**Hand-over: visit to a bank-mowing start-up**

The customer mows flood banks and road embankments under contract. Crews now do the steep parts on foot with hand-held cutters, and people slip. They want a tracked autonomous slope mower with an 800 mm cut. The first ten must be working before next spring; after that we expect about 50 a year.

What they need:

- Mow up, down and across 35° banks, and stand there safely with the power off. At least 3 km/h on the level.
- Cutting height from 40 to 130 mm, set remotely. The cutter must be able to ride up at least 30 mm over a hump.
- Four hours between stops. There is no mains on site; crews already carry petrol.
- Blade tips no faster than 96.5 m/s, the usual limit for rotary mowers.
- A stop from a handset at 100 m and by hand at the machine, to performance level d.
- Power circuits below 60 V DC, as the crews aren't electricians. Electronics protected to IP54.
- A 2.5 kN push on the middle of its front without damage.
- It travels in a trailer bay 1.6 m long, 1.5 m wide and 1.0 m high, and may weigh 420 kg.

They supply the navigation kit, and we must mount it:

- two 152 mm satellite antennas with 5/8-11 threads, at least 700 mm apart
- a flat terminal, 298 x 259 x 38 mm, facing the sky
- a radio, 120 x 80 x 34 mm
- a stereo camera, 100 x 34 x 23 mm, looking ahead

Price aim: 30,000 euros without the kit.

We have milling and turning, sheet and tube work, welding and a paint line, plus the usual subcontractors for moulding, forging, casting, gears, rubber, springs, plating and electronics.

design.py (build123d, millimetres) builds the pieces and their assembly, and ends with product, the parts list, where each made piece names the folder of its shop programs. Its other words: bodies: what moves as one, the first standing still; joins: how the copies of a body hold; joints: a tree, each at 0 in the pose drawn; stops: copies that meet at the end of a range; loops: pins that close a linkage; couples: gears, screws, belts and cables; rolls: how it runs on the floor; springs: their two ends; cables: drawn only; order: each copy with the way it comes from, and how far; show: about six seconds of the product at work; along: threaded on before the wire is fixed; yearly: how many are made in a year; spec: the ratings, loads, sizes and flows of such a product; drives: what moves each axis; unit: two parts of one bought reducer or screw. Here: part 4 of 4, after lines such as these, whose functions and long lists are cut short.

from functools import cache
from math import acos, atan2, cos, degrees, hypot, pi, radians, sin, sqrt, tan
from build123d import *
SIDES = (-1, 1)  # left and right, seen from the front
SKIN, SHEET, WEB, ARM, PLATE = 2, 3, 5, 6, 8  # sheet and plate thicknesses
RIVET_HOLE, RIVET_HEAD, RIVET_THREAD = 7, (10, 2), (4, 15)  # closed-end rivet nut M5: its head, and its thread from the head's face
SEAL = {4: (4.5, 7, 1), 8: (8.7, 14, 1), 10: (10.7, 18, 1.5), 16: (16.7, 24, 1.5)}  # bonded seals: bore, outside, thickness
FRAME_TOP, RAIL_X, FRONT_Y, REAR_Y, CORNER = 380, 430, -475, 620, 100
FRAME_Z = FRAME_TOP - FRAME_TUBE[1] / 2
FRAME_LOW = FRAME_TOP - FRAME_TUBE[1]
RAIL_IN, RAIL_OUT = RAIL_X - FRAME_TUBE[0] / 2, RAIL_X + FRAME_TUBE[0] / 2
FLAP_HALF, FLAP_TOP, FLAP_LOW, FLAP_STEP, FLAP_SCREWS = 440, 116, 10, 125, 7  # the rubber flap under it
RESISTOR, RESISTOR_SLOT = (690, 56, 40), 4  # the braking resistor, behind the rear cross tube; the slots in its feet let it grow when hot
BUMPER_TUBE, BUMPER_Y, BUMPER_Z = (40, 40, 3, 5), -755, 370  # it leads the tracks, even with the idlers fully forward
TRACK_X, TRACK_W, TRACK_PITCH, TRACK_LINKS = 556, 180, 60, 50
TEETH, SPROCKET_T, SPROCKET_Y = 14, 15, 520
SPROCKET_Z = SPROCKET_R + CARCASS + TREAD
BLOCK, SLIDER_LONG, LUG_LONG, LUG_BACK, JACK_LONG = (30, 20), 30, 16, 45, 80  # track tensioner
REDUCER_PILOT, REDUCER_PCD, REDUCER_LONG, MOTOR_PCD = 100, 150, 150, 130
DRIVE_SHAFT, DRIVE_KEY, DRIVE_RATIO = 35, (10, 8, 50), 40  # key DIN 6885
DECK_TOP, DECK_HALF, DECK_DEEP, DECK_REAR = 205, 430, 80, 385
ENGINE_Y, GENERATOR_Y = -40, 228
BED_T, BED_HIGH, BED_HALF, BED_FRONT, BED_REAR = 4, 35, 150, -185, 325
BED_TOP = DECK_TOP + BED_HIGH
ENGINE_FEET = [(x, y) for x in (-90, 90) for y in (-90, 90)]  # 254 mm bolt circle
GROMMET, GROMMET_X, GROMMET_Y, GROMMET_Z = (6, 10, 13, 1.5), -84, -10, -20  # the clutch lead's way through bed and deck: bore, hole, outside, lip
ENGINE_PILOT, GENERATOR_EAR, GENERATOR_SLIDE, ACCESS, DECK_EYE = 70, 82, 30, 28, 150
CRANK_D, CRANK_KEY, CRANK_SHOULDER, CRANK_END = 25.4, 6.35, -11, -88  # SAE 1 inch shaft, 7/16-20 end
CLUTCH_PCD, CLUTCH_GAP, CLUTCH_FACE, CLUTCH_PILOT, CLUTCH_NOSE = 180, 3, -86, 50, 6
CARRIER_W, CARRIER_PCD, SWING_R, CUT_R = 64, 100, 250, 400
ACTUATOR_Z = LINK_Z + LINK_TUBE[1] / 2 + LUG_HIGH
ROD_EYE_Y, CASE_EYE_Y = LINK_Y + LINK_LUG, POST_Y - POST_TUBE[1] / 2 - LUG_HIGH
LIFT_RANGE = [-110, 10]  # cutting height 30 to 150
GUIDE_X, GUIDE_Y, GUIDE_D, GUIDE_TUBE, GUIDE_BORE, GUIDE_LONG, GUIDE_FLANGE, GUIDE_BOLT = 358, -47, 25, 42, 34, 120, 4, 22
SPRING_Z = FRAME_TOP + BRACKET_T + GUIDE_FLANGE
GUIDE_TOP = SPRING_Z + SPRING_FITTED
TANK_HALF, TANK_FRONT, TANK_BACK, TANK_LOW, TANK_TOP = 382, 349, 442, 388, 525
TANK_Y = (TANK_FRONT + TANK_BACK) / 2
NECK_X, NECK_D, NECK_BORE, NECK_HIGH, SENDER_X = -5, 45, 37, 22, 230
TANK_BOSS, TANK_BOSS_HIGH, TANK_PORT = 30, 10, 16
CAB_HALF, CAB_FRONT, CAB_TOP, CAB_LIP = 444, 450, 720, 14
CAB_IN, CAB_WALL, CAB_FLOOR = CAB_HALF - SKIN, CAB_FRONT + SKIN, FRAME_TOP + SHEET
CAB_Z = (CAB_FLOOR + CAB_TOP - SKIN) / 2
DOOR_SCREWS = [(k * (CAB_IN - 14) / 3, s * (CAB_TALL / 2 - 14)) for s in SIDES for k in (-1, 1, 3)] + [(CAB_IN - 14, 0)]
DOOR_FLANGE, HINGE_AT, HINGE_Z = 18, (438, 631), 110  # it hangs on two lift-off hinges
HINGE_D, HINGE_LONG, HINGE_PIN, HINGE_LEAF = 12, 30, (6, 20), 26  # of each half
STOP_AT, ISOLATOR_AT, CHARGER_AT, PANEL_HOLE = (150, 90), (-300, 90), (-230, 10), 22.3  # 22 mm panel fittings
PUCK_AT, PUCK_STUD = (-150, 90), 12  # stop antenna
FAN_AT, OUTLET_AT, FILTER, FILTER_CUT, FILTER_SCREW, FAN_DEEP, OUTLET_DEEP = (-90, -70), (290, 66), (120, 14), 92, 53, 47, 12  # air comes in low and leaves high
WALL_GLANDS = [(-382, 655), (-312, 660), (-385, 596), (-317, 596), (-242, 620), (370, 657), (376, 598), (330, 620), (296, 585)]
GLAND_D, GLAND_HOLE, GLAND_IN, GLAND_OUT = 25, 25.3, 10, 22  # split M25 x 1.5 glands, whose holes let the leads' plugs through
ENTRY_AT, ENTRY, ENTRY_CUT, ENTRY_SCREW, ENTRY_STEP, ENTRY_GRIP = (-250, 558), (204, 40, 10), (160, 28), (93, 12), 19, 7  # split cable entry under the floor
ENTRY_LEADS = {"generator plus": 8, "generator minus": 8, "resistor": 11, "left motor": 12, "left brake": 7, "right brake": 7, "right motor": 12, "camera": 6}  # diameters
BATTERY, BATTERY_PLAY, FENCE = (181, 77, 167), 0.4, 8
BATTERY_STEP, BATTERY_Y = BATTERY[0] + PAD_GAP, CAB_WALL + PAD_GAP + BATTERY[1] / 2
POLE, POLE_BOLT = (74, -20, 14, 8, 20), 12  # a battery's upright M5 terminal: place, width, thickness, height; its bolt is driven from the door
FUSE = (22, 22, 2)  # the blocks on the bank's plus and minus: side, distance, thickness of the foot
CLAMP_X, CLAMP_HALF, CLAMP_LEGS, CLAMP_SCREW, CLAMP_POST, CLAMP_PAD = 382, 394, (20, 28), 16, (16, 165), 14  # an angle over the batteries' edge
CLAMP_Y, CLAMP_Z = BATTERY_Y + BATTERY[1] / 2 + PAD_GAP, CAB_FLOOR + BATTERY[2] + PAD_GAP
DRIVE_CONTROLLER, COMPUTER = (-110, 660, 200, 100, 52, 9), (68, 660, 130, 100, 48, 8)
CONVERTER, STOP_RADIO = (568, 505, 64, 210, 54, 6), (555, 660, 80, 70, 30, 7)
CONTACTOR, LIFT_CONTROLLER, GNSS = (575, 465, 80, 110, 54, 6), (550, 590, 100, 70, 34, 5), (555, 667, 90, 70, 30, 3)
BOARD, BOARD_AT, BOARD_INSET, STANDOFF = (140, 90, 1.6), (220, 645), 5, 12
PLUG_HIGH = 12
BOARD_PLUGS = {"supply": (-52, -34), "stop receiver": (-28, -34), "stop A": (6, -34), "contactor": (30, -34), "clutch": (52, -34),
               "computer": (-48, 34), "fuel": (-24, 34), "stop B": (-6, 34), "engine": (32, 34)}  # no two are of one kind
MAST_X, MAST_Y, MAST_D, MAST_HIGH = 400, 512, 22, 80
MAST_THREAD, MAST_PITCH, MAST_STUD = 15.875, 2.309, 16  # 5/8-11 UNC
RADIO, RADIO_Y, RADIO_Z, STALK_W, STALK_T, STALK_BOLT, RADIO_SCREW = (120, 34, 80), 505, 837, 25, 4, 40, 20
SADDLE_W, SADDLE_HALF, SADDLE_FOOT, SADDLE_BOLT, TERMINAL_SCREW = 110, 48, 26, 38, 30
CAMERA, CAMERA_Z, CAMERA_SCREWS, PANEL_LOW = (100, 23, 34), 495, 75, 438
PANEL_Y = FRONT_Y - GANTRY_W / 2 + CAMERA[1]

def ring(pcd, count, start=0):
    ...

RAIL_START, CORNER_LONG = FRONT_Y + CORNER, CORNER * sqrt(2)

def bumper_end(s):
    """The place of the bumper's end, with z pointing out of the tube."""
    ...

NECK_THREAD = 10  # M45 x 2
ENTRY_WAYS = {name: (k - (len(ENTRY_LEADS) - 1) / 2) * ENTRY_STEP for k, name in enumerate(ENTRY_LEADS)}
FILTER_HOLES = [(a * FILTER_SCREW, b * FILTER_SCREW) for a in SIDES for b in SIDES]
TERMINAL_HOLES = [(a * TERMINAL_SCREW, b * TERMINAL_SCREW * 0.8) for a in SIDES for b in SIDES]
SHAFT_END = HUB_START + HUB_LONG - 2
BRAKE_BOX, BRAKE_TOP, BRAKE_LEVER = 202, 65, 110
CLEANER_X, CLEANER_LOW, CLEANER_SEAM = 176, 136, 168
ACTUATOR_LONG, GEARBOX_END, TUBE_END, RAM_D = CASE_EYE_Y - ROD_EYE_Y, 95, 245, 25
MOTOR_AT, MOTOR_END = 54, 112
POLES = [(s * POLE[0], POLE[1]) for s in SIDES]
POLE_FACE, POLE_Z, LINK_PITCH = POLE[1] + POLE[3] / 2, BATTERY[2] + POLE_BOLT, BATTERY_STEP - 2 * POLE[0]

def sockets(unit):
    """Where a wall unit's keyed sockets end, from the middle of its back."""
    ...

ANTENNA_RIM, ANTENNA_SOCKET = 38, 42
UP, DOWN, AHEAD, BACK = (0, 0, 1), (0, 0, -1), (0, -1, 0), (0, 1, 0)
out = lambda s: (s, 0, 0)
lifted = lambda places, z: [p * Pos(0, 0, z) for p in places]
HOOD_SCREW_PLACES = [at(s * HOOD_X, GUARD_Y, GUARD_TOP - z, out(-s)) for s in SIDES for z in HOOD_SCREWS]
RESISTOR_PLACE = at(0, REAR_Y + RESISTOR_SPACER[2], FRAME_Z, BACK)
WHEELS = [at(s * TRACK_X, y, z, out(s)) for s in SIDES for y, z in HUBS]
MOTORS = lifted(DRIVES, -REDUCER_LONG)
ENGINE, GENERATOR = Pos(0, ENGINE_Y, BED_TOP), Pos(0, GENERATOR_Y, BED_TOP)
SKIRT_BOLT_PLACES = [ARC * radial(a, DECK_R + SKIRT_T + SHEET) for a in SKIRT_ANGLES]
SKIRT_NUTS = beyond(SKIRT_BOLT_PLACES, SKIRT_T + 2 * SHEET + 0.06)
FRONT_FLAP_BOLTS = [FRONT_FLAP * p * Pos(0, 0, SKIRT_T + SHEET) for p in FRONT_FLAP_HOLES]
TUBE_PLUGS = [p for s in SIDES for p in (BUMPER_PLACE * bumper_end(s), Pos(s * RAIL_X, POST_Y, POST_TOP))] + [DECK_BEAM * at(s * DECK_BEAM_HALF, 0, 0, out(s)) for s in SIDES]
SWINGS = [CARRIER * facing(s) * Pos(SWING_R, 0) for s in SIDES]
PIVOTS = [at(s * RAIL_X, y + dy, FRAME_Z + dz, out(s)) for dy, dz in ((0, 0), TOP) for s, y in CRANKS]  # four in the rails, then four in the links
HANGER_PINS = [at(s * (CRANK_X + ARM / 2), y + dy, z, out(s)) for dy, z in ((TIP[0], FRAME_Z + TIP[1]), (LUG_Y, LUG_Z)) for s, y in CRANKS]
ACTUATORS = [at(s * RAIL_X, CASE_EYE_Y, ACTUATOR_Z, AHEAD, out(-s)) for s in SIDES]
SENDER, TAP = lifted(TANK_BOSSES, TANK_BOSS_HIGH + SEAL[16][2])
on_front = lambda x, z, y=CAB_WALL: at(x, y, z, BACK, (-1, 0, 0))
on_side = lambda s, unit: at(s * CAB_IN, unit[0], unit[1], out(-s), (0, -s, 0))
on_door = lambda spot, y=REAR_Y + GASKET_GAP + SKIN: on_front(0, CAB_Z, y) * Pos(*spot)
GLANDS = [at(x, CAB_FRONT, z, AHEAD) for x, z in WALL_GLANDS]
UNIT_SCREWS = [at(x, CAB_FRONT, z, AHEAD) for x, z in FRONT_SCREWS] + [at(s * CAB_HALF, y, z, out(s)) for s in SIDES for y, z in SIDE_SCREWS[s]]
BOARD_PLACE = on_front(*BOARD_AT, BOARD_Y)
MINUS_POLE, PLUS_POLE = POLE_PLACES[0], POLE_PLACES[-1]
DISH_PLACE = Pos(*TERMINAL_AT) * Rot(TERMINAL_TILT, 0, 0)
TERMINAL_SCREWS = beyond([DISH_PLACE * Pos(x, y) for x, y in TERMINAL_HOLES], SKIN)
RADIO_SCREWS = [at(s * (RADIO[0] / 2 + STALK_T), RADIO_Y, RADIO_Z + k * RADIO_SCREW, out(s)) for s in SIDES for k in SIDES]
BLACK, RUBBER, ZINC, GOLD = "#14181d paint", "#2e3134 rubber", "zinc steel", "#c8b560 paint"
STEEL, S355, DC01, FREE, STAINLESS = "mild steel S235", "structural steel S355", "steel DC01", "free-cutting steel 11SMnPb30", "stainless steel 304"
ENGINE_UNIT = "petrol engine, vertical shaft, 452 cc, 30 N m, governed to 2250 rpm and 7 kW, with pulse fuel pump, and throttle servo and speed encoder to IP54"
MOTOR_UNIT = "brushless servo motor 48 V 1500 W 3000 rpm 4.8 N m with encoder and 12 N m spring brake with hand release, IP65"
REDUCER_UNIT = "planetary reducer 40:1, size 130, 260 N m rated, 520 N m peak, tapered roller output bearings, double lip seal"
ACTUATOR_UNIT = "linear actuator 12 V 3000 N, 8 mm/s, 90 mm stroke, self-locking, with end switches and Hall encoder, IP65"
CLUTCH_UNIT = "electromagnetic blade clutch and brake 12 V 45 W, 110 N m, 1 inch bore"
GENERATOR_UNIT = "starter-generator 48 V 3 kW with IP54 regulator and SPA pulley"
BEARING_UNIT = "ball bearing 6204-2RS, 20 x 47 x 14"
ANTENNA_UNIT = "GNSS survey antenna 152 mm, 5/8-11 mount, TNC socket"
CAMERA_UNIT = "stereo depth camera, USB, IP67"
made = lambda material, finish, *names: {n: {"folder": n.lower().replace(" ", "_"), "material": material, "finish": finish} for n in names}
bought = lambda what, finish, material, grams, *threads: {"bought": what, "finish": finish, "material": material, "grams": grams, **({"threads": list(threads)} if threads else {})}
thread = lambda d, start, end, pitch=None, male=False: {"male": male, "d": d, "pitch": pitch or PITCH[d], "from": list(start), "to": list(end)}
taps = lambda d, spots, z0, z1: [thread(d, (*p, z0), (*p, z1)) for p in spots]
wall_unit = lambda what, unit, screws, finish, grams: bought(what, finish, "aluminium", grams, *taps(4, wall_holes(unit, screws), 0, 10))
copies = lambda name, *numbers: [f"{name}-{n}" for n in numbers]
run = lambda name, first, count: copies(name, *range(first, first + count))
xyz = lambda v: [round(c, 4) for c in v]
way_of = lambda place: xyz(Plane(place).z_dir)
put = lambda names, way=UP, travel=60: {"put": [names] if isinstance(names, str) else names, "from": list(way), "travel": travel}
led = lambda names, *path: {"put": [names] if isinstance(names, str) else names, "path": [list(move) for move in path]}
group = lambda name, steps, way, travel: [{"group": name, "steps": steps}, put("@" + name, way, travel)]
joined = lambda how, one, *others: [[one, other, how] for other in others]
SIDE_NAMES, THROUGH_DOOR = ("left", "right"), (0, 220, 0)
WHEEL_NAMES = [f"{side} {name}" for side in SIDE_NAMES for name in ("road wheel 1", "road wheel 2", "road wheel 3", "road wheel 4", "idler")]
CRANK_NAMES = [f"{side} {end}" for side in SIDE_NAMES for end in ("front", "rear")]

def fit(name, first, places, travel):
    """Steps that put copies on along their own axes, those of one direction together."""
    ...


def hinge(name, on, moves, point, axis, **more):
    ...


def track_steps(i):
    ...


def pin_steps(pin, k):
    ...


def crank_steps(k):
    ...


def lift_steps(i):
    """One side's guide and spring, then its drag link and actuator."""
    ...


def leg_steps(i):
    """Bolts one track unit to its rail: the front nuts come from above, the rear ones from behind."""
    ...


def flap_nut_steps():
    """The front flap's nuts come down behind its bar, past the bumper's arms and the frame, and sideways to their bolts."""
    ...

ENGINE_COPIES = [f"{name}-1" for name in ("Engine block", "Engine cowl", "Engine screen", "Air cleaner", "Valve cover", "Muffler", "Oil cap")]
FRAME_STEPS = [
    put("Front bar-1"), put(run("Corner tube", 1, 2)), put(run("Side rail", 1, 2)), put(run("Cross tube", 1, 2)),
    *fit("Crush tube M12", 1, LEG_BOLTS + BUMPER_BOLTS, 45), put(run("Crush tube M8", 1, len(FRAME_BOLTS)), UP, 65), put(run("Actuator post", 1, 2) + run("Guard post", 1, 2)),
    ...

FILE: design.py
DECK_STEPS = [
    put("Deck shell-1"), put(run("Deck nut", 1, 4) + run("Torque peg", 1, 2)), put(run("Foot pad", 1, 2), DOWN, 90), put(["Deck wall-1", *run("Skid", 1, 2)], DOWN, 90),
    put(["Engine bed-1", *run("Deck lug", 1, 4), *run("Deck stop", 1, 4)]), put(["Deck beam-1", *run("Jack lug", 5, 2)]), *fit("Tube plug", 5, TUBE_PLUGS[4:], 20),
    put(run("Jack nut", 5, 2), AHEAD, 20), put(run("Jack screw", 5, 2), AHEAD, 90), put("Grommet-1", out(-1), 20),
    led("Grommet-2", (0, 0, 12), (-GROMMET_X - 20, -20, 0), (0, 0, 60)), put("Skirt-1", AHEAD), put("Clamp strip-1", AHEAD),
    *fit("Deck bolt", 1, SKIRT_BOLT_PLACES, 30), *fit("Lock nut M8", 1, SKIRT_NUTS, 20),
    *[step for n in (1, 2) for step in group(f"{SIDE_NAMES[n - 1]} guide rod", [put(f"Rod foot-{n}"), put(f"Guide rod-{n}")], UP, 30)],
    put(run("Foot bolt", 1, 8), UP, 30), put(run("Lock nut M8", 21, 8), DOWN, 20),
    put(ENGINE_COPIES + ["Crankshaft-1"], UP, 120), put(["Generator-1", "Generator rotor-1"]), put(run("Washer M10", 1, 6), DOWN, 80), put(run("Flange bolt with thread lock", 9, 6), DOWN, 80),
    put("Crank key-1", out(1), 10), put("Engine pulley-1", DOWN, 110), {"put": ["Belt-1"], "in_place": "wound"}, put(["Belt cover-1", *run("Access plug", 1, 4)], DOWN, 20),
    put(run("Cover screw with thread lock", 1, 4), DOWN, 30), put(["Clutch field-1", "Clutch rotor-1"], DOWN, 90), put("End washer-3", DOWN), put("Crank bolt with thread lock-1", DOWN),
]
BLADE_STEPS = [put("Blade carrier-1"), put(run("Swing blade", 1, 2), DOWN), put(run("Blade bush", 1, 2), DOWN), put(run("Blade bolt", 1, 2), DOWN), put(run("Lock nut M12", 9, 2))]
TANK_STEPS = [put("Tank shell-1"), put(["Filler neck-1", "Tank boss-1"]), put("Tank boss-2", DOWN),
              *[step for n, s in enumerate(SIDES, 1) for step in group(f"{SIDE_NAMES[n - 1]} baffle", [put(f"Tank baffle-{n}"), put(f"Sump valve-{n}", out(-s))], BACK, 110)],
              put("Tank back-1", BACK), put("Tank end-1", out(-1)), put("Tank end-2", out(1)),
              put(["Fuel cap-1", "Bonded seal M16-1"]), put("Bonded seal M16-2", DOWN), put("Level sender-1", UP, 140), put("Fuel tap-1", DOWN)]
BUMPER_STEPS = [put("Bumper-1"), put(run("Bumper arm", 1, 2), BACK), put(run("Bumper foot", 1, 2), BACK), put(run("Flap block", 1, 2), DOWN), put("Front flap bar-1", DOWN), put("Tube plug-1", way_of(bumper_end(-1))), put("Tube plug-3", way_of(bumper_end(1)))]
FLOOR_STEPS = [put("Cabinet floor-1"), put(run("Clinch nut", FLAP_SCREWS + 1, 4)), put("Battery rail-1"), put(run("Battery stop", 1, 2)), put(run("Clamp post", 1, 2))]
CABINET_STEPS = [
    put("Cabinet shell-1"), put(run("Standoff", 1, 4), AHEAD, 20), *group("floor", FLOOR_STEPS, DOWN, 200), put("Door frame-1", BACK), put(run("Hinge pin", 1, 2), out(1)),
    *group("roof", [put("Cabinet roof-1"), put(run("Post pad", 1, 2) + run("Roof stud", 1, 6), DOWN, 20)], UP, 60), put(run("Spacer rivet nut", 1, len(DOOR_SCREWS)), BACK, 25),
    put(run("Cable gland", 1, len(GLANDS)), AHEAD, 20), put(run("Gland nut", 1, len(GLANDS)), BACK, 220), put("Cable entry-1", DOWN), put(run("Cabinet screw with nylon patch", 1, 4), DOWN),
    put(run("Antenna post", 1, 2)), *[led(run(name, 1, 2), (0, 0, -60), THROUGH_DOOR) for name in ("Bonded seal M10", "Post bolt with thread lock")], *[put([f"Antenna base-{n}", f"Antenna dome-{n}"]) for n in (1, 2)],
    put("Radio stalk-1"), put(run("Lock nut M5", 1, 2), UP, 20), put("Radio modem-1", AHEAD), *fit("Unit screw with nylon patch", 23, RADIO_SCREWS, 15),
    *group("terminal", [put("Terminal saddle-1"), put("Satellite terminal-1"), *fit("Unit screw with nylon patch", 19, TERMINAL_SCREWS, 15)], UP, 30),
    led(copies("Lock nut M5", 3, 5), (0, 0, 12), (0, -120, 0)), led(copies("Lock nut M5", 4, 6), (0, 0, 12), (0, 120, 0)),
]
FITTING_STEPS = [
    *[led(f"{name}-1", (-s * 40, 0, 0), (0, 0, up), THROUGH_DOOR)
      for s, name, up in ((-1, "Converter", 15), (-1, "Stop receiver", -15), (1, "Main contactor", 15), (1, "Lift controller", 15), (1, "GNSS receiver", -15))],
    *[led(f"{name}-1", (0, 20, 0), (0, 0, -30), THROUGH_DOOR) for name in ("Drive controller", "Computer", "Interface board")],
    *fit("Bonded seal M4", 1, UNIT_SCREWS, 10), *fit("Unit screw with nylon patch", 1, UNIT_SCREWS, 15), put(run("Board screw with nylon patch", 1, 4), BACK, 220),
]
# Each battery goes in and out at the third one's place, behind which no lead runs, and slides along the rail
BATTERY_WAY = [(0, 0, FENCE + 2), (0, 60, 0), (0, 0, 20), THROUGH_DOOR]
BATTERY_STEPS = [
    put("Clamp pad-2", BACK, 220), *[{"group": f"battery {n}", "steps": [put(f"Battery-{n}"), put(f"Battery pad-{n}", out(1))]} for n in (1, 2, 3)],
    *[led(name, (k * BATTERY_STEP, 0, 0), *BATTERY_WAY) for name, k in (("@battery 1", 2), ("@battery 2", 1), ("Battery-4", -1))], led("@battery 3", *BATTERY_WAY),
    {"group": "clamp", "steps": [put("Battery clamp-1"), put("Clamp pad-1", DOWN), put("Clamp pad-3", AHEAD)]}, led("@clamp", (0, 8, 8), THROUGH_DOOR),
    put(run("Cabinet screw with nylon patch", 5, 2), BACK, 220),
    *[led(names, (0, 10, 0), (0, 0, 15), THROUGH_DOOR) for names in (["Battery fuse-1", "Minus block-1"], run("Battery link", 1, 3))], put(run("Terminal bolt", 1, 8), BACK, 220),
]
DOOR_STEPS = [put("Cabinet door-1"), put(run("Hinge socket", 1, 2), BACK), put([f"{name}-1" for name in ("Emergency stop button", "Battery isolator", "Charging socket", "Stop antenna", "Filter fan", "Outlet filter")], BACK),
              put([*run("Panel nut", 1, 3), "Antenna nut-1", *run("Unit screw with nylon patch", 29, 8)], AHEAD)]
HANG_DOOR = {**led("@door", (0, 0, HINGE_PIN[1] + 4), THROUGH_DOOR), "turn": {"at": [*HINGE_AT, CAB_Z], "axis": list(DOWN), "angle": 90}}
CAMERA_STEPS = [put("Camera gantry-1"), put("Camera panel-1", BACK), put(["Stereo camera-1", "Camera window-1"], AHEAD), put(run("Unit screw with nylon patch", 27, 2), BACK)]

# ---------------------------------------------------------------- Harness

LEAD, ORANGE, RED = "#1b1e22 rubber", "#d9502a rubber", "#b3261e rubber"
TRUNK_Y, TRUNK_Z, RISE_Z, HOSE_X = 548, 690, 610, 250  # where leads cross the cabinet under its roof and rise to it, and the fuel hose runs forward
LOOP_X, LOOP_Z = (285, 350), 425  # the door's leads hang in a loop beside its hinges


def rounded(body, corners, reach):
    """Points and directions along corners, each corner rounded over reach at most."""
    p = [Vector(c) for c in corners]
    ways = [(b - a).normalized() for a, b in zip(p, p[1:])]
    bent = [0 < k < len(ways) and ways[k - 1].dot(ways[k]) < 0.9999 for k in range(len(p))]
    points = [(p[0], ways[0])]
    for k in range(1, len(ways)):
        cut = bent[k] * min(reach, *((p[k] - p[n]).length / (1 + bent[n]) for n in (k - 1, k + 1)))
        points += [(p[k] - ways[k - 1] * cut, ways[k - 1]), (p[k] + ways[k] * cut, ways[k])]
    points.append((p[-1], ways[-1]))
    return [[body, xyz(q), xyz(way)] for k, (q, way) in enumerate(points) if not k or (q - points[k - 1][0]).length > 1]


def lead(d, start, end=(), finish=LEAD, reach=60, on="frame", onward=None):
    """A cable from the points start to the points end, which are listed from its far end; onward is its run on a moving body, after a free loop."""
    return {"d": d, "finish": finish, "through": rounded(on, [*start, *end[::-1]], reach) + (rounded(*onward, reach) if onward else [])}


def front_socket(unit, k):
    x, y, z = (on_front(*unit[:2]) * Pos(*sockets(unit)[k])).position
    return [(x, y, z), (x, TRUNK_Y + 2 * k, z)]


def side_socket(s, unit, k, to=TRUNK_Z):
    x, y, z = (on_side(s, unit) * Pos(*sockets(unit)[k])).position
    clear = x - s * (34 + 3 * k)
    return [(x, y, z), (clear, y, z)] + ([(clear, y, to)] if abs(to - z) > 50 else [])


def board_plug(name):
    x, y, z = (BOARD_PLACE * Pos(*BOARD_PLUGS[name], BOARD[2] + PLUG_HIGH)).position
    return [(x, y, z), (x, TRUNK_Y - 15, z)]


def door_terminal(spot, long, k=0, rise=True):
    """Along the door and down into the loop, which lets it swing open; with rise, up again to the trunk."""
    x, y, z = (on_door(spot) * Pos(5 * k, 0, -long)).position
    across = [(LOOP_X[0], TRUNK_Y, z)] if x < LOOP_X[0] else []
    return [(x, y, z), (x, TRUNK_Y, z), *across, (max(x, LOOP_X[0]), TRUNK_Y, LOOP_Z)] + rise * [(LOOP_X[1], TRUNK_Y, h) for h in (LOOP_Z, TRUNK_Z)]


def pole_block(pole, k=0):
    """Up from the fuse or the minus block."""
    x, y, z = (pole * Pos(0, FUSE[1] + 4 * k, FUSE[2] + FUSE[0] / 2)).position
    return [(x, y, z + FUSE[0] / 2), (x, y, RISE_Z)]


def wall_gland(k, ahead):
    """Out through a gland of the front wall."""
    x, z = WALL_GLANDS[k]
    return [(x, y, z) for y in (TRUNK_Y - 25, CAB_FRONT + GLAND_IN, CAB_FRONT - GLAND_OUT, CAB_FRONT - GLAND_OUT - ahead)]


def floor_lead(name, start, low, rest, **more):
    """A lead that leaves by the cable entry, and drops to the height low."""
    return lead(ENTRY_LEADS[name], [*start, *[(ENTRY_AT[0] + ENTRY_WAYS[name], ENTRY_AT[1], z) for z in (RISE_Z, CAB_FLOOR, FRAME_TOP - ENTRY[2] - ENTRY_GRIP, low)], *rest], **more)


def motor_socket(s, k):
    x, z = s * (RAIL_OUT - REDUCER_LONG - BRAKE_BOX + 10 * k), SPROCKET_Z + BRAKE_TOP
    return [(x, SPROCKET_Y, z + 50), (x, SPROCKET_Y, z)]


def antenna_lead(s):
    x, z = s * (MAST_X + ANTENNA_SOCKET), CAB_TOP + MAST_HIGH
    return [(x, MAST_Y, z), (x, MAST_Y, z - 35), (x, CAB_FRONT - 12, CAB_TOP + 12), (s * 425, CAB_FRONT - 40, CAB_TOP - 38)]


def actuator_lead(s):
    x, y = s * (RAIL_X - MOTOR_END), CASE_EYE_Y - MOTOR_AT
    return f"{SIDE_NAMES[s > 0]} actuator", [(x - s * 35, y + 50, ACTUATOR_Z), (x - s * 35, y, ACTUATOR_Z), (x, y, ACTUATOR_Z)]


def generator_lead(k):
    y, z = GENERATOR_Y + 12 * k, BED_TOP + 140
    return "deck", [(-130, y, z - 70), (-105, y, z), (-45, y, z)]


CABLES = [
    # 48 V
    lead(8, [*pole_block(PLUS_POLE), (LOOP_X[1], TRUNK_Y, RISE_Z), (LOOP_X[1] + 10, TRUNK_Y, LOOP_Z)], door_terminal(ISOLATOR_AT, 50, -1, False), RED),
    lead(8, door_terminal(ISOLATOR_AT, 50, 1, False), side_socket(1, CONTACTOR, 0, LOOP_Z), RED),
    lead(8, side_socket(1, CONTACTOR, 1), front_socket(DRIVE_CONTROLLER, 0), RED),
    lead(8, [*pole_block(MINUS_POLE, 2), (-300, TRUNK_Y, RISE_Z + 30)], front_socket(DRIVE_CONTROLLER, 8)),
    lead(5, side_socket(1, CONTACTOR, 3), side_socket(-1, CONVERTER, 0), RED),
    lead(5, [*pole_block(MINUS_POLE, -2), (-335, CONVERTER[0], RISE_Z)], side_socket(-1, CONVERTER, 1)[:1]),
    lead(4, door_terminal(CHARGER_AT, 30, 1, False), side_socket(1, CONTACTOR, 4, LOOP_Z), RED),
    lead(4, door_terminal(CHARGER_AT, 30, -1), [*pole_block(MINUS_POLE, -1), (-330, TRUNK_Y, TRUNK_Z)]),
    floor_lead("resistor", front_socket(DRIVE_CONTROLLER, 7), 285, [(RESISTOR_PLACE * Pos(-300, RESISTOR[1] / 2 + drop, RESISTOR[2] / 2)).position for drop in (37, 0)]),
    # 12 V and data
    lead(6, side_socket(-1, CONVERTER, 2), board_plug("supply")),
    lead(7, side_socket(-1, CONVERTER, 3), side_socket(1, LIFT_CONTROLLER, 3)),
    lead(5, side_socket(-1, CONVERTER, 4), front_socket(COMPUTER, 0)),
    lead(3, side_socket(-1, CONVERTER, 5), door_terminal(FAN_AT, FAN_DEEP, -9)),
    lead(4, front_socket(COMPUTER, 1), front_socket(DRIVE_CONTROLLER, 1)),
    lead(4, front_socket(COMPUTER, 2), side_socket(1, LIFT_CONTROLLER, 0)),
    lead(4, front_socket(COMPUTER, 3), board_plug("computer")),
    lead(4, front_socket(COMPUTER, 4), side_socket(1, GNSS, 0)),
    # The stop: its inputs, and its two outputs, each in a cable of its own
    lead(6, side_socket(-1, STOP_RADIO, 0), board_plug("stop receiver")),
    lead(3, side_socket(-1, STOP_RADIO, 1), door_terminal(PUCK_AT, 12)),
    lead(5, side_socket(-1, STOP_RADIO, 2), door_terminal(STOP_AT, 48), RED),
    lead(3, side_socket(-1, STOP_RADIO, 3), door_terminal(ISOLATOR_AT, 50)),
    lead(5, side_socket(-1, STOP_RADIO, 4), board_plug("stop A"), RED),
    lead(4, side_socket(-1, STOP_RADIO, 5), board_plug("stop B"), RED),
    lead(4, side_socket(-1, STOP_RADIO, 6), front_socket(DRIVE_CONTROLLER, 2), RED),
    lead(4, board_plug("contactor"), side_socket(1, CONTACTOR, 5)),
    lead(4, board_plug("contactor"), side_socket(1, LIFT_CONTROLLER, 4)),
    # Track motors: phases, and brake with encoder
    *[floor_lead(name, front_socket(DRIVE_CONTROLLER, n), 315, motor_socket(s, k)) for name, n, s, k in (("right motor", 3, 1, 1), ("right brake", 4, 1, -1), ("left brake", 5, -1, -1), ("left motor", 6, -1, 1))],
    # Antennas, satellite terminal, radio modem and camera
    lead(5, side_socket(1, GNSS, 1) + wall_gland(0, 18), antenna_lead(-1)),
    lead(5, side_socket(1, GNSS, 2) + [(370, 495, 657)] + wall_gland(5, 18)[1:], antenna_lead(1)),
    lead(7, front_socket(COMPUTER, 5) + wall_gland(1, 25), [(DISH_PLACE * Pos(-20, -SADDLE_HALF - 22, 7)).position, (175, 438, 733), (145, 432, 690), (43, 436, 655), (-74, 436, 646), (-167, 430, 608), (-238, 395, 578), (-289, 390, 602)], reach=120),
    lead(6, front_socket(COMPUTER, 6) + wall_gland(6, 22), [(-8, RADIO_Y, RADIO_Z - RADIO[2] / 2 - 20), (-8, RADIO_Y, 748), (80, 432, 730), (172, 422, 668), (219, 430, 586), (263, 425, 565), (330, 400, 568)], reach=120),
    floor_lead("camera", front_socket(COMPUTER, 7), FRAME_LOW - 5, [
        *[(RAIL_OUT - 7, y, FRAME_LOW - 5) for y in (ENTRY_AT[1], RAIL_START)], (RAIL_X - CORNER, FRONT_Y, FRAME_LOW - 5), (92, FRONT_Y + 27, FRAME_LOW - 10), (92, FRONT_Y + 27, 450),
        (72, PANEL_Y + 36, CAMERA_Z + 5), (0, PANEL_Y + 36, CAMERA_Z), (0, PANEL_Y + 8, CAMERA_Z)], reach=35),
    # Actuators and fuel level
    lead(6, side_socket(1, LIFT_CONTROLLER, 2) + wall_gland(4, 40) + [(-255, 350, 570)], onward=actuator_lead(-1)),
    lead(6, side_socket(1, LIFT_CONTROLLER, 1)[:2] + wall_gland(7, 40) + [(305, 350, 570)], onward=actuator_lead(1)),
    lead(5, board_plug("fuel") + wall_gland(8, 28), [(SENDER * Pos(0, 0, z)).position for z in (22, 54)]),
    # To the deck, each with a loop but the start signal, which stays on the deck: engine loom, generator plus and minus, start signal, clutch, fuel hose
    lead(9, board_plug("engine") + wall_gland(2, 35) + [(-385, 345, 545), (-369, 290, 490), (-367, 215, 480), (-360, 205, 395)], onward=("deck", [(-135, 75, 360), (-108, 52, 385), (-90, 36, 385)])),
    floor_lead("generator plus", side_socket(1, CONTACTOR, 2), 295, [(-420, 520, 290), (-420, 405, 290), (-350, 365, 350), (-346, 205, 378), (-340, 200, 300)], finish=ORANGE, onward=generator_lead(-1)),
    floor_lead("generator minus", pole_block(MINUS_POLE), 280, [(-420, 530, 275), (-420, 405, 275), (-325, 370, 340), (-315, 255, 365), (-310, 250, 300)], onward=generator_lead(1)),
    lead(4, [(-30, GENERATOR_Y - 25, BED_TOP + 140), (-30, ENGINE_Y + 114, BED_TOP + 140)], on="deck"),
    lead(5, board_plug("clutch") + wall_gland(3, 35) + [(-360, 330, 540), (-372, 300, 400), (-372, 290, 290)],
         onward=("deck", [(-262, 70, 310), *[(x, GROMMET_Y, BED_TOP + GROMMET_Z) for x in (-215, -BED_HALF, GROMMET_X)], *[(GROMMET_X, GROMMET_Y, z) for z in (DECK_TOP, DECK_TOP - SHEET - CLUTCH_GAP)]])),
    lead(10, [(TAP * Pos(30, 0, 20)).position, (TAP * Pos(HOSE_X, 0, 20)).position, (HOSE_X, TANK_Y - 75, TANK_LOW - 32), (HOSE_X, TANK_Y - 105, TANK_LOW - 85)],
         onward=("deck", [(HOSE_X - 10, 40, 330), (HOSE_X - 15, -10, 362), (200, -150, 362), (CLEANER_X, -220, 362), (CLEANER_X, ENGINE_Y - 242, 362)])),
]

product = {
    "name": "Tracked autonomous lawn mower",
    "yearly": 50,
    "pieces": {
        **made(STEEL, BLACK, "Front bar", "Side rail", "Corner tube", "Cross tube", "Actuator post", "Guard post", "Bumper", "Bumper arm", "Bumper foot", "Outer beam", "Idler plate",
               "Beam tie", "Idler tie", "Axle slider", "Clamp strip", "Engine bed", "Deck lug", "Deck stop", "Outer lever", "Crank bridge", "Drag link", "Actuator lug",
               "Hanger", "Pivot sleeve", "Guide tube", "Battery rail", "Battery stop", "Crush tube M12", "Crush tube M8", "Post pad", "Radio stalk", "Flap strip", "Deck beam", "Torque peg", "Flap block", "Front flap strip"),
        **made(DC01, BLACK, "Left hood", "Right hood", "Motor shield", "Belt cover", "Cabinet shell", "Cabinet roof", "Cabinet floor", "Door frame", "Cabinet door"),
        **made(DC01, "#59626b paint", "Terminal saddle", "Camera panel"),
        **made(S355, BLACK, "Side plate", "Sprocket", "Sprocket hub", "Deck shell", "Deck wall", "Blade carrier", "Bell crank", "Guide bracket", "Camera gantry", "Foot pad", "Skid", "Front flap bar"),
        **made(S355, ZINC, "Guide rod"),
        "Jack lug": {**made(STEEL, BLACK, "Jack lug")["Jack lug"], "threads": taps(10, [(0, 0)], -LUG_LONG / 2, LUG_LONG / 2)},
        "Clamp post": {**made(STEEL, BLACK, "Clamp post")["Clamp post"], "threads": [thread(6, *[(0, s * CLAMP_POST[0] / 2, CLAMP_Z - CLAMP_SCREW - CAB_FLOOR) for s in SIDES])]},
        **made(STEEL, ZINC, "End washer", "Rod foot"),
        **made(DC01, ZINC, "Battery clamp"),
        **made("steel C45", ZINC, "Wheel axle", "Idler axle", "Pivot pin", "Hanger pin", "Actuator pin", "Engine pulley"),
        **made("steel C45", "blackened steel", "Blade bush"),
        **made(FREE, ZINC, "Axle spacer", "Idler spacer", "Spring cap"),
        **made(STAINLESS, BLACK, "Tank shell", "Tank back", "Tank end", "Filler neck", "Tank boss"),
        **made(STAINLESS, "stainless steel", "Antenna post", "Tank baffle"),
        **made("aluminium A356", "aluminium", "Wheel"),
        **made("wear steel 450 HB", BLACK, "Swing blade"),
        **made("spring steel", ZINC, "Float spring"),
        **made("acetal (POM)", "black plastic", "Guide bush"),
        **made("rubber EPDM", "#3a4047 rubber", "Skirt", "Rear flap", "Front flap"),
        **made("foam", "black rubber", "Door gasket", "Clamp pad", "Battery pad"),
        **made("FR4", "green plastic", "Interface board"),
        **{name: {"bought": size} for name, size in {
            "Guard screw with thread lock": "ISO7380 M5x12", "Bumper bolt": "ISO4017 M12x65", "Washer M8": "ISO7089 M8", "Washer M10": "ISO7089 M10", "Washer M12": "ISO7089 M12",
            "Lock nut M5": "ISO7040 M5", "Lock nut M8": "ISO7040 M8", "Lock nut M12": "ISO7040 M12",
            "Leg bolt": "ISO4017 M12x70", "Idler bolt with thread lock": "ISO4017 M12x50",
            "Jack screw": "ISO4017 M10x80", "Jack nut": "ISO4032 M10", "Flange bolt with thread lock": "ISO4017 M10x25", "Motor bolt with thread lock": "ISO4017 M8x25",
            "Deck nut": "CLINCH M6", "Clinch nut": "CLINCH M6", "Carrier bolt with thread lock": "ISO4017 M10x20", "Blade bolt": "ISO4017 M12x35", "Pin clip": "DIN6799 9",
            "Cap bolt with thread lock": "ISO4017 M12x30", "Frame bolt": "ISO4017 M8x80", "Door screw with nylon patch": "ISO7380 M5x12", "Antenna nut": "ISO4035 M12x1.5",
            "Flap screw with thread lock": "ISO4017 M6x16", "Cabinet screw with nylon patch": "ISO4017 M6x20", "Resistor screw with thread lock": "ISO7380 M5x30",
            "Unit screw with nylon patch": "ISO7380 M4x10", "Board screw with nylon patch": "ISO7380 M3x8", "Post bolt with thread lock": "ISO4017 M10x25",
            "Roof stud": "STUD M5x15", "Terminal bolt": "ISO4017 M5x10", "Guide bolt": "ISO4017 M8x90", "Foot bolt": "ISO4017 M8x25", "Front flap bolt": "ISO4017 M8x25", "Cover screw with thread lock": "ISO4017 M6x10"}.items()},
        "Deck bolt": {"bought": "ISO4017 M8x25", "finish": GOLD},
        "Axle bolt with thread lock": {"bought": "ISO4017 M12x30", "finish": GOLD},
        "Crank bolt with thread lock": bought("hexagon bolt 7/16-20 UNF x 1.5 inch, grade 8", ZINC, "steel", 42, thread(11.11, (0, 0, 0), (0, 0, -38), 1.27, True)),
        **{name: bought(f"closed-end rivet nut M5, {head}", ZINC, "steel", 4, *taps(5, [(0, 0)], -RIVET_THREAD[0], -RIVET_THREAD[1]))
           for name, head in (("Flush rivet nut", "thin head"), ("Spacer rivet nut", "2 mm spacer head"))},
        "Standoff": bought("blind self-clinching standoff M3 x 12", ZINC, "steel", 1, thread(3, (0, 0, STANDOFF), (0, 0, 4))),
        **{f"Bonded seal M{d}": bought(f"bonded seal M{d}, steel washer with NBR lip", ZINC, "steel", round(0.006 * (b * b - a * a) * t, 1)) for d, (a, b, t) in SEAL.items()},
        # A bought unit is of many materials: each of its drawn parts has the main one, and the grams of all that it hides
        "Bearing inner ring": bought(BEARING_UNIT, "steel", "steel", 35),
        "Bearing outer ring": bought(BEARING_UNIT, "steel", "steel", 75),
        "Axle shim": bought("shim washer 13 x 30, chosen from 0.5 to 1.5 thick", ZINC, "steel", 4.5),
        "Resistor spacer": bought("round spacer for M5, 16 x 5.3 x 15, stainless", "stainless steel", "stainless steel", 21),
        "Rail plug": bought("ribbed tube plug 40 x 60", "black plastic", "LDPE", 9),
        "Tube plug": bought("ribbed tube plug 40 x 40", "black plastic", "LDPE", 6),
        "Pivot bush": bought("flanged sintered bronze bush 12 x 16 x 14", "bronze", "sintered bronze", 11),
        "Sprocket key": bought("parallel key DIN 6885 A 10 x 8 x 50", "steel", "steel", 30),
        "Crank key": bought("parallel key 6.35 x 6.35 x 62", "steel", "steel", 19),
        "Track": bought("rubber track 180 x 60 x 50, steel cords and core bars", RUBBER, "rubber", 21000),
        "Grommet": bought("push-in cable grommet 6 x 10", "black plastic", "TPE", 0.5),
        "Access plug": bought("push-in blanking plug 28", "black plastic", "TPE", 4),
        "Belt": bought("cogged V-belt XPA 882", "black rubber", "rubber", 95),
        "Reducer housing": bought(REDUCER_UNIT, "#2a2d31 paint", "steel", 7200, *taps(10, ring(REDUCER_PCD, 4, 45), 0, -20), *taps(8, ring(MOTOR_PCD, 4, 45), -REDUCER_LONG, 20 - REDUCER_LONG)),
        "Reducer output": bought(REDUCER_UNIT, "steel", "steel", 2400, *taps(12, [(0, 0)], SHAFT_END, SHAFT_END - 30)),
        "Reducer input": bought(REDUCER_UNIT, "steel", "steel", 350),
        "Drive motor": bought(MOTOR_UNIT, "aluminium", "steel", 4850),
        "Motor brake and encoder": bought(MOTOR_UNIT, "black paint", "aluminium", 1200),
        "Motor shaft": bought(MOTOR_UNIT, "steel", "steel", 440),
        "Engine block": bought(ENGINE_UNIT, "#6c7176 paint", "aluminium", 27500, *taps(10, ENGINE_FEET, 0, 24)),
        "Engine cowl": bought(ENGINE_UNIT, "#30363e plastic", "PA6-GF30", 1100),
        "Engine screen": bought(ENGINE_UNIT, "#30363e plastic", "PA6-GF30", 250),
        "Air cleaner": bought(ENGINE_UNIT, "#2a3038 plastic", "PA6-GF30", 700),
        "Valve cover": bought(ENGINE_UNIT, "aluminium", "aluminium", 350),
        "Muffler": bought(ENGINE_UNIT, "#26292d paint", "steel", 1900),
        "Oil cap": bought(ENGINE_UNIT, "#f2c314 plastic", "PA6-GF30", 40),
        "Crankshaft": bought(ENGINE_UNIT, "steel", "steel", 1050, thread(11.11, (0, 0, CRANK_END), (0, 0, CRANK_END + 34), 1.27)),
        "Generator": bought(GENERATOR_UNIT, "aluminium", "steel", 5150, *taps(10, [(s * GENERATOR_EAR, 0) for s in SIDES], 0, 22)),
        "Generator rotor": bought(GENERATOR_UNIT, "steel", "steel", 850),
        "Clutch field": bought(CLUTCH_UNIT, ZINC, "steel", 2000),
        "Clutch rotor": bought(CLUTCH_UNIT, "steel", "steel", 2200, *taps(10, ring(CARRIER_PCD, 4, 45), CLUTCH_FACE, CLUTCH_FACE + 15)),
        "Actuator gearbox": bought(ACTUATOR_UNIT, "#1f242b paint", "aluminium", 1100),
        "Actuator tube": bought(ACTUATOR_UNIT, "aluminium", "aluminium", 350),
        "Actuator wiper": bought(ACTUATOR_UNIT, "black plastic", "PA6-GF30", 15),
        "Actuator ram": bought(ACTUATOR_UNIT, "stainless steel", "stainless steel", 350),
        "Fuel cap": bought("vented fuel cap M45 x 2 with gasket, vacuum relief and roll-over valve", "stainless steel", "stainless steel", 70, thread(NECK_D, (0, 0, 0), (0, 0, -NECK_THREAD), 2)),
        "Level sender": bought("fuel level sender M16 x 1.5", "stainless steel", "stainless steel", 160, thread(TANK_PORT, (0, 0, 0), (0, 0, -10), 1.5, True)),
        "Fuel tap": bought("fuel tap with filter M16 x 1.5", ZINC, "steel", 80, thread(TANK_PORT, (0, 0, 0), (0, 0, -10), 1.5, True)),
        "Sump valve": bought("weld-in ball non-return valve for petrol, 9 mm bore, without spring", "stainless steel", "stainless steel", 20),
        "Emergency stop button": bought("emergency stop button 22 mm, latching, two positively opening contacts, IP65", "#c8201c plastic", "PA6-GF30", 60, thread(22, (0, 0, 0), (0, 0, -14), 1, True)),
        "Battery isolator": bought("battery isolator switch 60 V 150 A with early-break auxiliary contact", "black plastic", "PA6-GF30", 150, thread(22, (0, 0, 0), (0, 0, -14), 1, True)),
        "Panel nut": bought("panel nut M22 x 1", "black plastic", "PA6-GF30", 3, thread(22, (0, 0, 0), (0, 0, 5), 1)),
        "Charging socket": bought("charging socket 60 V 15 A, 22 mm, with cap, IP65", "black plastic", "PA6-GF30", 35, thread(22, (0, 0, 0), (0, 0, -14), 1, True)),
        "Filter fan": bought("filter fan 12 V 5 W, 50 m3/h, 92 mm cut-out, with gasket, IP54", "black plastic", "ASA", 300, *taps(4, FILTER_HOLES, 0, 10)),
        "Outlet filter": bought("outlet filter, 92 mm cut-out, with gasket, IP54", "black plastic", "ASA", 110, *taps(4, FILTER_HOLES, 0, 10)),
        "Hinge pin": bought("weld-on lift-off hinge 12 x 60, pin half", BLACK, "steel", 55),

        "Hinge socket": bought("weld-on lift-off hinge 12 x 60, socket half", BLACK, "steel", 35),
        "Stop antenna": bought("puck antenna 868 MHz, M12 x 1.5 stud with gasket", "black plastic", "ASA", 45, thread(PUCK_STUD, (0, 0, 0), (0, 0, -12), 1.5, True)),
        "Cable gland": bought("split cable gland M25 x 1.5 for leads with plugs, with slit reducing insert for 5 to 9 mm, IP66", "black plastic", "PA6", 16, thread(GLAND_D, (0, 0, 0), (0, 0, -GLAND_IN), 1.5, True)),
        "Gland nut": bought("gland lock nut M25 x 1.5", "black plastic", "PA6", 4, thread(GLAND_D, (0, 0, 0), (0, 0, 6), 1.5)),
        "Cable entry": bought("split cable entry frame with eight slit grommets, strain relief and gasket, IP65", "black plastic", "PA6-GF30", 130),
        "Battery": bought("sealed lead-acid battery 12 V 20 Ah", "#24262a plastic", "ABS", 6000, *[thread(5, (x, POLE_FACE, POLE_Z), (x, POLE_FACE - POLE[3], POLE_Z)) for x, _ in POLES]),
        "Battery fuse": bought("terminal fuse 58 V 125 A in an insulated holder", "#b3261e plastic", "PA6-GF30", 30),
        "Minus block": bought("battery terminal block 150 A, four ways, insulated", "black plastic", "PA6-GF30", 30),
        "Battery link": bought("tinned copper battery link 14 x 2, 35 mm centres, with insulating cover", "copper", "copper", 12),
        "Braking resistor": bought("braking resistor 1.8 ohm, 1200 W lasting, 1.8 kW for 2 min, with thermal switch and touch guard, IP65", "aluminium", "aluminium", 2400),
        "Drive controller": wall_unit("two-channel brushless drive controller 48 V, 2 x 80 A, with brake outputs, two safe-torque-off inputs and 35 A brake chopper with thermal switch input", DRIVE_CONTROLLER, 4, "aluminium", 1400),
        "Computer": wall_unit("fanless computer 12 V 20 W with gyro", COMPUTER, 4, "#3a3d42 paint", 700),
        "Converter": wall_unit("isolated converter 48 V to 12 V, 600 W, 50 A, with four fused outputs", CONVERTER, 2, "aluminium", 950),
        "Stop receiver": wall_unit("handset and radio stop receiver 12 V, PL d, with monitored two-channel stop input and two normally open force-guided 8 A outputs, held only while the link is alive",
                                   STOP_RADIO, 2, "#d9a514 plastic", 200),
        "Main contactor": wall_unit("main contactor 48 V 200 A with switched precharge, 12 V coil, and 80 A, 20 A and 15 A branch fuses ahead of its contacts", CONTACTOR, 2, "black plastic", 500),
        "Lift controller": wall_unit("two-actuator synchronising controller 12 V, 2 x 10 A, with enable relay", LIFT_CONTROLLER, 2, "black plastic", 200),
        "GNSS receiver": wall_unit("dual-antenna RTK GNSS receiver, USB-powered, 5 V 2 W", GNSS, 2, "aluminium", 220),
        "Antenna base": bought(ANTENNA_UNIT, "#2c3138 plastic", "ASA", 300, thread(MAST_THREAD, (0, 0, 0), (0, 0, MAST_STUD + 2), MAST_PITCH)),
        "Antenna dome": bought(ANTENNA_UNIT, "#dfe5f2 plastic", "ASA", 100),
        "Radio modem": bought("outdoor radio modem 12 V for RTK corrections", "#4b535c plastic", "ASA", 350,
                              *[thread(4, (s * RADIO[0] / 2, 0, k * RADIO_SCREW), (s * (RADIO[0] / 2 - 10), 0, k * RADIO_SCREW)) for s in SIDES for k in SIDES]),
        "Satellite terminal": bought("flat satellite terminal 12 V 40 W, 298 x 259", "#dfe5f2 plastic", "ASA", 1100, *taps(4, TERMINAL_HOLES, 0, 10)),
        "Stereo camera": bought(CAMERA_UNIT, "#8b9096 paint", "aluminium", 110, *taps(4, [(s * CAMERA_SCREWS / 2, 0) for s in SIDES], 0, 10)),
        "Camera window": bought(CAMERA_UNIT, "#07090d plastic", "glass", 8),
    },
    "bodies": {
        "frame": [],
        "deck": [*copies("Deck shell", 1), "Deck wall-1", "Skirt-1", "Clamp strip-1", "Engine bed-1", "Belt cover-1", *ENGINE_COPIES, "Generator-1", "Belt-1", "Clutch field-1", *run("Deck bolt", 1, 20), *run("Foot bolt", 1, 8), *run("Lock nut M8", 1, 28),
                 *run("Grommet", 1, 2), *run("Access plug", 1, 4), *run("Cover screw with thread lock", 1, 4), *run("Washer M10", 1, 6),
                 "Deck beam-1", *[c for name in ("Tube plug", "Jack lug", "Jack screw", "Jack nut") for c in run(name, 5, 2)],
                 *run("Deck lug", 1, 4), *run("Deck stop", 1, 4), *run("Deck nut", 1, 4), *run("Flange bolt with thread lock", 9, 6), *run("Hanger pin", 5, 4), *run("Pin clip", 5, 4),
                 *[c for name in ("Guide rod", "Rod foot", "Spring cap", "Cap bolt with thread lock", "Foot pad", "Skid", "Torque peg") for c in run(name, 1, 2)]],
        # The clutch is drawn engaged, its two halves as one; released, it lets the engine run and brakes the blades
        "rotor": ["Crankshaft-1", "Crank key-1", "Engine pulley-1", "Clutch rotor-1", "End washer-3", "Crank bolt with thread lock-1", "Blade carrier-1", *run("Carrier bolt with thread lock", 1, 4),
                  *run("Blade bush", 1, 2), *run("Blade bolt", 1, 2), *run("Lock nut M12", 9, 2)],
        "generator": ["Generator rotor-1"],
        **{f"swing blade {n}": [f"Swing blade-{n}"] for n in (1, 2)},
        **{name: [f"Wheel-{k + 1}", *run("Bearing outer ring", 2 * k + 1, 2)] for k, name in enumerate(WHEEL_NAMES)},
        **{f"{side} sprocket": [f"{name}-{n}" for name in ("Sprocket", "Sprocket hub", "Sprocket key", "End washer", "Reducer output")] + [f"Axle bolt with thread lock-{16 + n}"] for n, side in enumerate(SIDE_NAMES, 1)},
        **{f"{side} motor": [f"Motor shaft-{n}", f"Reducer input-{n}"] for n, side in enumerate(SIDE_NAMES, 1)},
        **{f"{name} crank": [f"{part}-{n}" for part in ("Bell crank", "Outer lever", "Crank bridge", "Hanger pin", "Pin clip")] + copies("Pivot pin", n, n + 4) + copies("Washer M8", n + 14, n + 18) + copies("Lock nut M8", n + 42, n + 46)
           for n, name in enumerate(CRANK_NAMES, 1)},
        **{f"{name} hanger": [f"Hanger-{n}"] for n, name in enumerate(CRANK_NAMES, 1)},
        **{f"{side} link": [f"Drag link-{i + 1}", *run("Pivot sleeve", 2 * i + 5, 2), *run("Pivot bush", 4 * i + 9, 4), *run("Actuator lug", 4 * i + 1, 2), f"Actuator pin-{2 * i + 1}", f"Pin clip-{2 * i + 9}"]
           for i, side in enumerate(SIDE_NAMES)},
        **{f"{side} actuator": [f"Actuator {part}-{n}" for part in ("gearbox", "tube", "wiper")] for n, side in enumerate(SIDE_NAMES, 1)},
        **{f"{side} ram": [f"Actuator ram-{n}"] for n, side in enumerate(SIDE_NAMES, 1)},
    },
    # Welds are MIG fillets; tank and cabinet are TIG welded, and the crush tubes and the cabinet's floor seam are dressed flush.
    "joins": [
        *[j for i, n in enumerate((1, 2)) for j in (
            *joined("weld", f"Corner tube-{n}", "Front bar-1", f"Side rail-{n}"),
            *joined("weld", f"Side rail-{n}", *run("Cross tube", 1, 2), f"Actuator post-{n}", f"Guard post-{n}", *run("Pivot sleeve", 2 * i + 1, 2)),
            *joined("weld", f"Side rail-{n}", *run("Crush tube M12", 4 * i + 1, 4), *run("Crush tube M8", 2 * i + 1, 2), *run("Crush tube M8", 2 * i + 5, 2)),
            *joined("weld", f"Cross tube-{n}", *copies("Crush tube M8", i + 9, i + 11)), *joined("weld", "Front bar-1", *run("Crush tube M12", 2 * i + 9, 2), f"Crush tube M8-{i + 13}"),
            *joined("weld", f"Actuator post-{n}", *run("Actuator lug", 4 * i + 3, 2)),
            *joined("weld", f"Drag link-{n}", *run("Actuator lug", 4 * i + 1, 2), *run("Pivot sleeve", 2 * i + 5, 2)),
            *joined("weld", f"Bumper arm-{n}", "Bumper-1", f"Bumper foot-{n}"),
            *joined("weld", f"Flap block-{n}", f"Bumper arm-{n}", "Front flap bar-1"),
            *joined("weld", f"Side plate-{n}", *run("Beam tie", 2 * i + 1, 2), f"Idler tie-{n}", f"Jack lug-{2 * i + 1}"),
            *joined("weld", f"Outer beam-{n}", *run("Beam tie", 2 * i + 1, 2)),
            *joined("weld", f"Idler plate-{n}", f"Outer beam-{n}", f"Idler tie-{n}", f"Jack lug-{2 * i + 2}"),
            *joined("weld", f"Sprocket-{n}", f"Sprocket hub-{n}"), *joined("weld", f"Guide rod-{n}", f"Rod foot-{n}"), *joined("weld", f"Guide tube-{n}", f"Guide bracket-{n}"),
            *joined("weld", f"Tank end-{n}", "Tank shell-1", "Tank back-1"), *joined("weld", f"Tank baffle-{n}", "Tank shell-1", "Tank back-1", f"Sump valve-{n}"),
            *joined("weld", "Deck shell-1", f"Foot pad-{n}", f"Skid-{n}", f"Torque peg-{n}"), *joined("weld", "Engine bed-1", f"Jack lug-{n + 4}"), *joined("press", f"Tube plug-{n + 4}", "Deck beam-1"),
            *joined("weld", f"Clamp post-{n}", "Cabinet floor-1"), *joined("weld", f"Hinge pin-{n}", "Cabinet shell-1"), *joined("weld", f"Hinge socket-{n}", "Cabinet door-1"),
            *joined("press", f"Guide bush-{n}", f"Guide tube-{n}"), *joined("press", f"Rail plug-{n}", f"Side rail-{n}"),
            *joined("press", f"Tube plug-{2 * i + 1}", "Bumper-1"), *joined("press", f"Tube plug-{2 * i + 2}", f"Actuator post-{n}"))],
        *[j for n in range(1, 5) for j in (*joined("weld", f"Crank bridge-{n}", f"Bell crank-{n}", f"Outer lever-{n}"), *joined("press", f"Standoff-{n}", "Cabinet shell-1"))],
        *joined("press", "Deck shell-1", *run("Deck nut", 1, 4), *run("Access plug", 1, 4), "Grommet-2"), *joined("press", "Cabinet roof-1", *run("Roof stud", 1, 6)),
        *joined("crimp", "Guard post-1", *run("Flush rivet nut", 1, 2)), *joined("crimp", "Guard post-2", *run("Flush rivet nut", 3, 2)), *joined("crimp", "Cross tube-1", *run("Flush rivet nut", 5, 4)),
        *joined("crimp", "Cross tube-2", *run("Flush rivet nut", 9, 2)), *joined("crimp", "Door frame-1", *run("Spacer rivet nut", 1, len(DOOR_SCREWS))),
        *joined("press", "Motor shield-1", *run("Clinch nut", 1, FLAP_SCREWS)), *joined("press", "Cabinet floor-1", *run("Clinch nut", FLAP_SCREWS + 1, 4)),
        *joined("weld", "Cabinet roof-1", *run("Post pad", 1, 2)),
        *joined("glue", "Door frame-1", "Door gasket-1"), *joined("glue", "Battery clamp-1", *copies("Clamp pad", 1, 3)), *joined("glue", "Cabinet shell-1", "Clamp pad-2"), *[[f"Battery-{n}", f"Battery pad-{n}", "glue"] for n in (1, 2, 3)],
        *[j for k in range(8) for j in joined("press", f"Pivot sleeve-{k + 1}", *run("Pivot bush", 2 * k + 1, 2))],
        *[j for k in range(10) for j in joined("press", f"Wheel-{k + 1}", *run("Bearing outer ring", 2 * k + 1, 2))],
        *joined("press", "Grommet-1", "Engine bed-1"), *joined("weld", "Deck shell-1", "Deck wall-1", "Engine bed-1", "Deck beam-1", *run("Deck lug", 1, 4), *run("Deck stop", 1, 4)), *joined("weld", "Deck beam-1", "Engine bed-1"),
        *joined("weld", "Tank shell-1", "Tank back-1", "Filler neck-1", *run("Tank boss", 1, 2)),
        *joined("weld", "Cabinet shell-1", "Cabinet floor-1", "Cabinet roof-1", "Door frame-1"), *joined("weld", "Door frame-1", "Cabinet floor-1", "Cabinet roof-1"),
        *joined("weld", "Cabinet floor-1", "Battery rail-1", *run("Battery stop", 1, 2)), *joined("weld", "Camera gantry-1", "Camera panel-1"),
    ],
    "joints": [
        *[hinge(f"{side} sprocket", "frame", f"{side} sprocket", (s * TRACK_X, SPROCKET_Y, SPROCKET_Z), out(1)) for s, side in zip(SIDES, SIDE_NAMES)],
        *[hinge(f"{side} motor", "frame", f"{side} motor", p.position, out(1)) for p, side in zip(MOTORS, SIDE_NAMES)],
        *[hinge(name, "frame", name, p.position, out(1)) for p, name in zip(WHEELS, WHEEL_NAMES)],
        {"name": "deck lift", "type": "slide", "on": "frame", "moves": "deck", "at": [GUIDE_X, GUIDE_Y, FRAME_Z], "axis": list(UP), "range": LIFT_RANGE},
        hinge("blade", "deck", "rotor", ENGINE.position, DOWN),
        hinge("generator", "deck", "generator", GENERATOR.position, DOWN),
        *[hinge(f"swing blade {n}", "rotor", f"swing blade {n}", p.position, UP) for n, p in enumerate(SWINGS, 1)],
        *[hinge(f"{name} crank", "frame", f"{name} crank", p.position, out(1)) for p, name in zip(PIVOTS, CRANK_NAMES)],
        *[hinge(f"{name} hanger", f"{name} crank", f"{name} hanger", p.position, out(1)) for p, name in zip(HANGER_PINS, CRANK_NAMES)],
        *[hinge(f"{side} link", f"{side} front crank", f"{side} link", p.position, out(1)) for p, side in zip(PIVOTS[4::2], SIDE_NAMES)],
        *[hinge(f"{side} actuator", "frame", f"{side} actuator", p.position, out(1)) for p, side in zip(ACTUATORS, SIDE_NAMES)],
        # The lift takes 87 mm of each ram's 90 mm stroke, and the lowest cut is at the stroke's end
        *[{"name": f"{side} ram", "type": "slide", "on": f"{side} actuator", "moves": f"{side} ram", "at": xyz(p.position), "axis": list(AHEAD)} for p, side in zip(lifted(ACTUATORS, TUBE_END), SIDE_NAMES)],
    ],
    "stops": [{"joint": "deck lift", "at": LIFT_RANGE[0], "between": ["Actuator ram-2", "Actuator gearbox-2"]}],
    "loops": [
        *[{"between": [f"{name} hanger", "deck"], "at": xyz(p.position), "axis": [1, 0, 0]} for p, name in zip(HANGER_PINS[4:], CRANK_NAMES)],
        *[{"between": [f"{side} link", f"{side} rear crank"], "at": xyz(p.position), "axis": [1, 0, 0]} for p, side in zip(PIVOTS[5::2], SIDE_NAMES)],
        *[{"between": [f"{side} ram", f"{side} link"], "at": [s * RAIL_X, ROD_EYE_Y, ACTUATOR_Z], "axis": [1, 0, 0]} for s, side in zip(SIDES, SIDE_NAMES)],
    ],
    "couples": [
        *[{"follows": f"{side} motor", "drive": f"{side} sprocket", "ratio": DRIVE_RATIO, "between": [f"Reducer input-{n}", f"Reducer output-{n}"], "unit": True} for n, side in enumerate(SIDE_NAMES, 1)],
        *[{"follows": name, "drive": f"{SIDE_NAMES[k // 5]} sprocket", "between": [f"Wheel-{k + 1}", f"Sprocket-{k // 5 + 1}"], "belt": f"Track-{k // 5 + 1}"} for k, name in enumerate(WHEEL_NAMES)],
        {"follows": "generator", "drive": "blade", "between": ["Generator rotor-1", "Engine pulley-1"], "belt": "Belt-1"},
    ],
    "rolls": {"along": list(AHEAD), "wheels": [[f"{side} sprocket", f"Sprocket-{n}"] for n, side in enumerate(SIDE_NAMES, 1)]},
    "drives": [
        *[{"joint": f"{side} sprocket", "by": [f"Drive motor-{n}", f"Motor shaft-{n}"], "rated": 175, "peak": 350, "speed": 450, "brake": True} for n, side in enumerate(SIDE_NAMES, 1)],
        {"joint": "deck lift", "by": ["Actuator tube-2", "Actuator ram-2"], "rated": 3600, "peak": 3900, "speed": 12, "brake": True},
        # The engine's whole torque, of which the generator takes up to half; the brake is the clutch's
        {"joint": "blade", "by": ["Engine block-1", "Crankshaft-1"], "rated": 28, "peak": 30, "speed": 13500, "brake": True},
    ],
    "springs": [{"copy": f"Float spring-{n}", "from": ["frame", [s * GUIDE_X, GUIDE_Y, SPRING_Z]], "to": ["deck", [s * GUIDE_X, GUIDE_Y, GUIDE_TOP]]} for n, s in enumerate(SIDES, 1)],
    # 48 V: four 12 V 20 Ah batteries in series, through the 125 A fuse on their plus and the isolator to the contactor; 16 mm2 cores; every return ends on the minus block.
    #   Ahead of the contacts, on the batteries' side, lie the starter-generator (62 A, fuse 80 A), the converter (14 A, fuse 20 A) and the charging socket (fuse 15 A).
    #   Behind them lies only the drive controller (2 x 80 A). It feeds each motor by 3 x 6 mm2, and its brake and encoder by a screened 10-core.
    #   Above 57 V its chopper turns what a descent gives back (1.6 kW on 40 degrees at full speed, after the 12 V loads) into the braking resistor (32 A, 1.8 kW), by 2 x 4 mm2.
    #   Two more cores of that lead, 0.75 mm2, bring the resistor's thermal switch to an input of the controller; when it opens, the computer has the board drop the contactor.
    # 12 V, 50 A, from the converter, each by a fuse: the lift controller (2 x 10 A; a 6-core to each actuator's motor and encoder), the computer (8 A), the interface board (10 A) and the fan (0.4 A): 38.4 A.
    #   The computer feeds and reads the satellite terminal and the radio modem by Ethernet, the camera and the GNSS receiver by USB; a coaxial lead runs to each antenna.
    #   It commands the two controllers by CAN. The board reads the fuel level (true while the mower stands level), and by the engine loom the speed, and drives throttle, magneto and starter.
    # Stop, 12 V, 5 A, from the board: the stop receiver holds its two normally open outputs only while it has power and the handset's link, and while the button's two contacts
    #   and the isolator's auxiliary contact are shut; it watches both channels for cross faults and welded contacts, and the board reads both. Its antenna is on the door.
    #   Output A feeds the contactor's coil, the blade clutch and the lift controller's enable relay; output B feeds the magneto relay. Each also feeds one of the drive controller's
    #   safe-torque-off inputs, and either input cuts its power stages and both brakes' outputs. So a stop parts the drives from batteries and generator, closes the spring brakes,
    #   halts the lift, brakes the blade and stops the engine.
    # The last of the cables is the fuel hose. Its two clamps, and the leads' plugs, lugs, terminal boots and ties, are left off
    "cables": CABLES,
    # Each weldment is coated before anything plastic, bronze or plated goes on it; only the clinch parts go in before, masked.
    "order": [
        *FRAME_STEPS, *[step for k in range(4) for step in crank_steps(k)], *group("deck", DECK_STEPS, DOWN, 450),
        *[step for k in range(4, 8) for step in pin_steps(f"Hanger pin-{k + 1}", k)], *lift_steps(0), *lift_steps(1),
        put(["Left hood-1", "Right hood-1"]), *fit("Guard screw with thread lock", 1, HOOD_SCREW_PLACES, 15),
        *group("tank", TANK_STEPS, UP, 200), put(run("Frame bolt", 1, 4), UP, 82), *group("cabinet", CABINET_STEPS, UP, 250),
        *[led(run(name, first + 2 * i, 2), (0, 0, 115), (-s * 40, 0, 0), THROUGH_DOOR) for name, first in (("Bonded seal M8", 1), ("Frame bolt", 5)) for i, s in enumerate(SIDES)],
        put(run("Washer M8", 1, 12), DOWN, 25), put(run("Lock nut M8", 29, 12), DOWN, 25), *FITTING_STEPS, *BATTERY_STEPS, *track_steps(0), *track_steps(1), *leg_steps(0), *leg_steps(1),
        *group("camera", CAMERA_STEPS, UP, 40), put(run("Frame bolt", 9, 2), UP, 82), put(run("Washer M8", 13, 2), DOWN, 25), put(run("Lock nut M8", 41, 2), DOWN, 25),
        *group("bumper", BUMPER_STEPS, AHEAD, 60), put(run("Bumper bolt", 1, 4), AHEAD, 70), put(run("Washer M12", 25, 4), BACK, 25), put(run("Lock nut M12", 11, 4), BACK, 25),
        led("Front flap-1", (0, -10, 0), (0, 0, -330)), put("Front flap strip-1", AHEAD), *fit("Front flap bolt", 1, FRONT_FLAP_BOLTS, 30), *flap_nut_steps(),
        put(run("Resistor spacer", 1, 2), BACK, 20), put("Braking resistor-1", BACK), put(run("Resistor screw with thread lock", 1, 2), BACK, 40),
        put("Door gasket-1", BACK), {"group": "door", "steps": DOOR_STEPS}, HANG_DOOR, put(run("Door screw with nylon patch", 1, len(DOOR_SCREWS)), BACK, 20),
        *group("blades", BLADE_STEPS, DOWN, 60), put(run("Carrier bolt with thread lock", 1, 4), DOWN, 30),
    ],
    "show": [{"move": {"deck lift": -90, "blade": 720}, "seconds": 2}, {"move": {"roll": 600, "blade": 2520}, "seconds": 3, "steady": True}, {"move": {"deck lift": 0, "blade": 2880}, "seconds": 1.5}],
    "spec": {"grams": 335000, "volts": 48, "size": [1355, 1460, 880], "ip": 54, "rpm": 2250,
             "loads": [{"on": "Bumper-1", "newtons": 2500, "way": list(BACK), "at": [0, BUMPER_Y, BUMPER_Z]}, *[{"joint": f"{side} sprocket", "newton_metres": 350} for side in SIDE_NAMES]]},
}
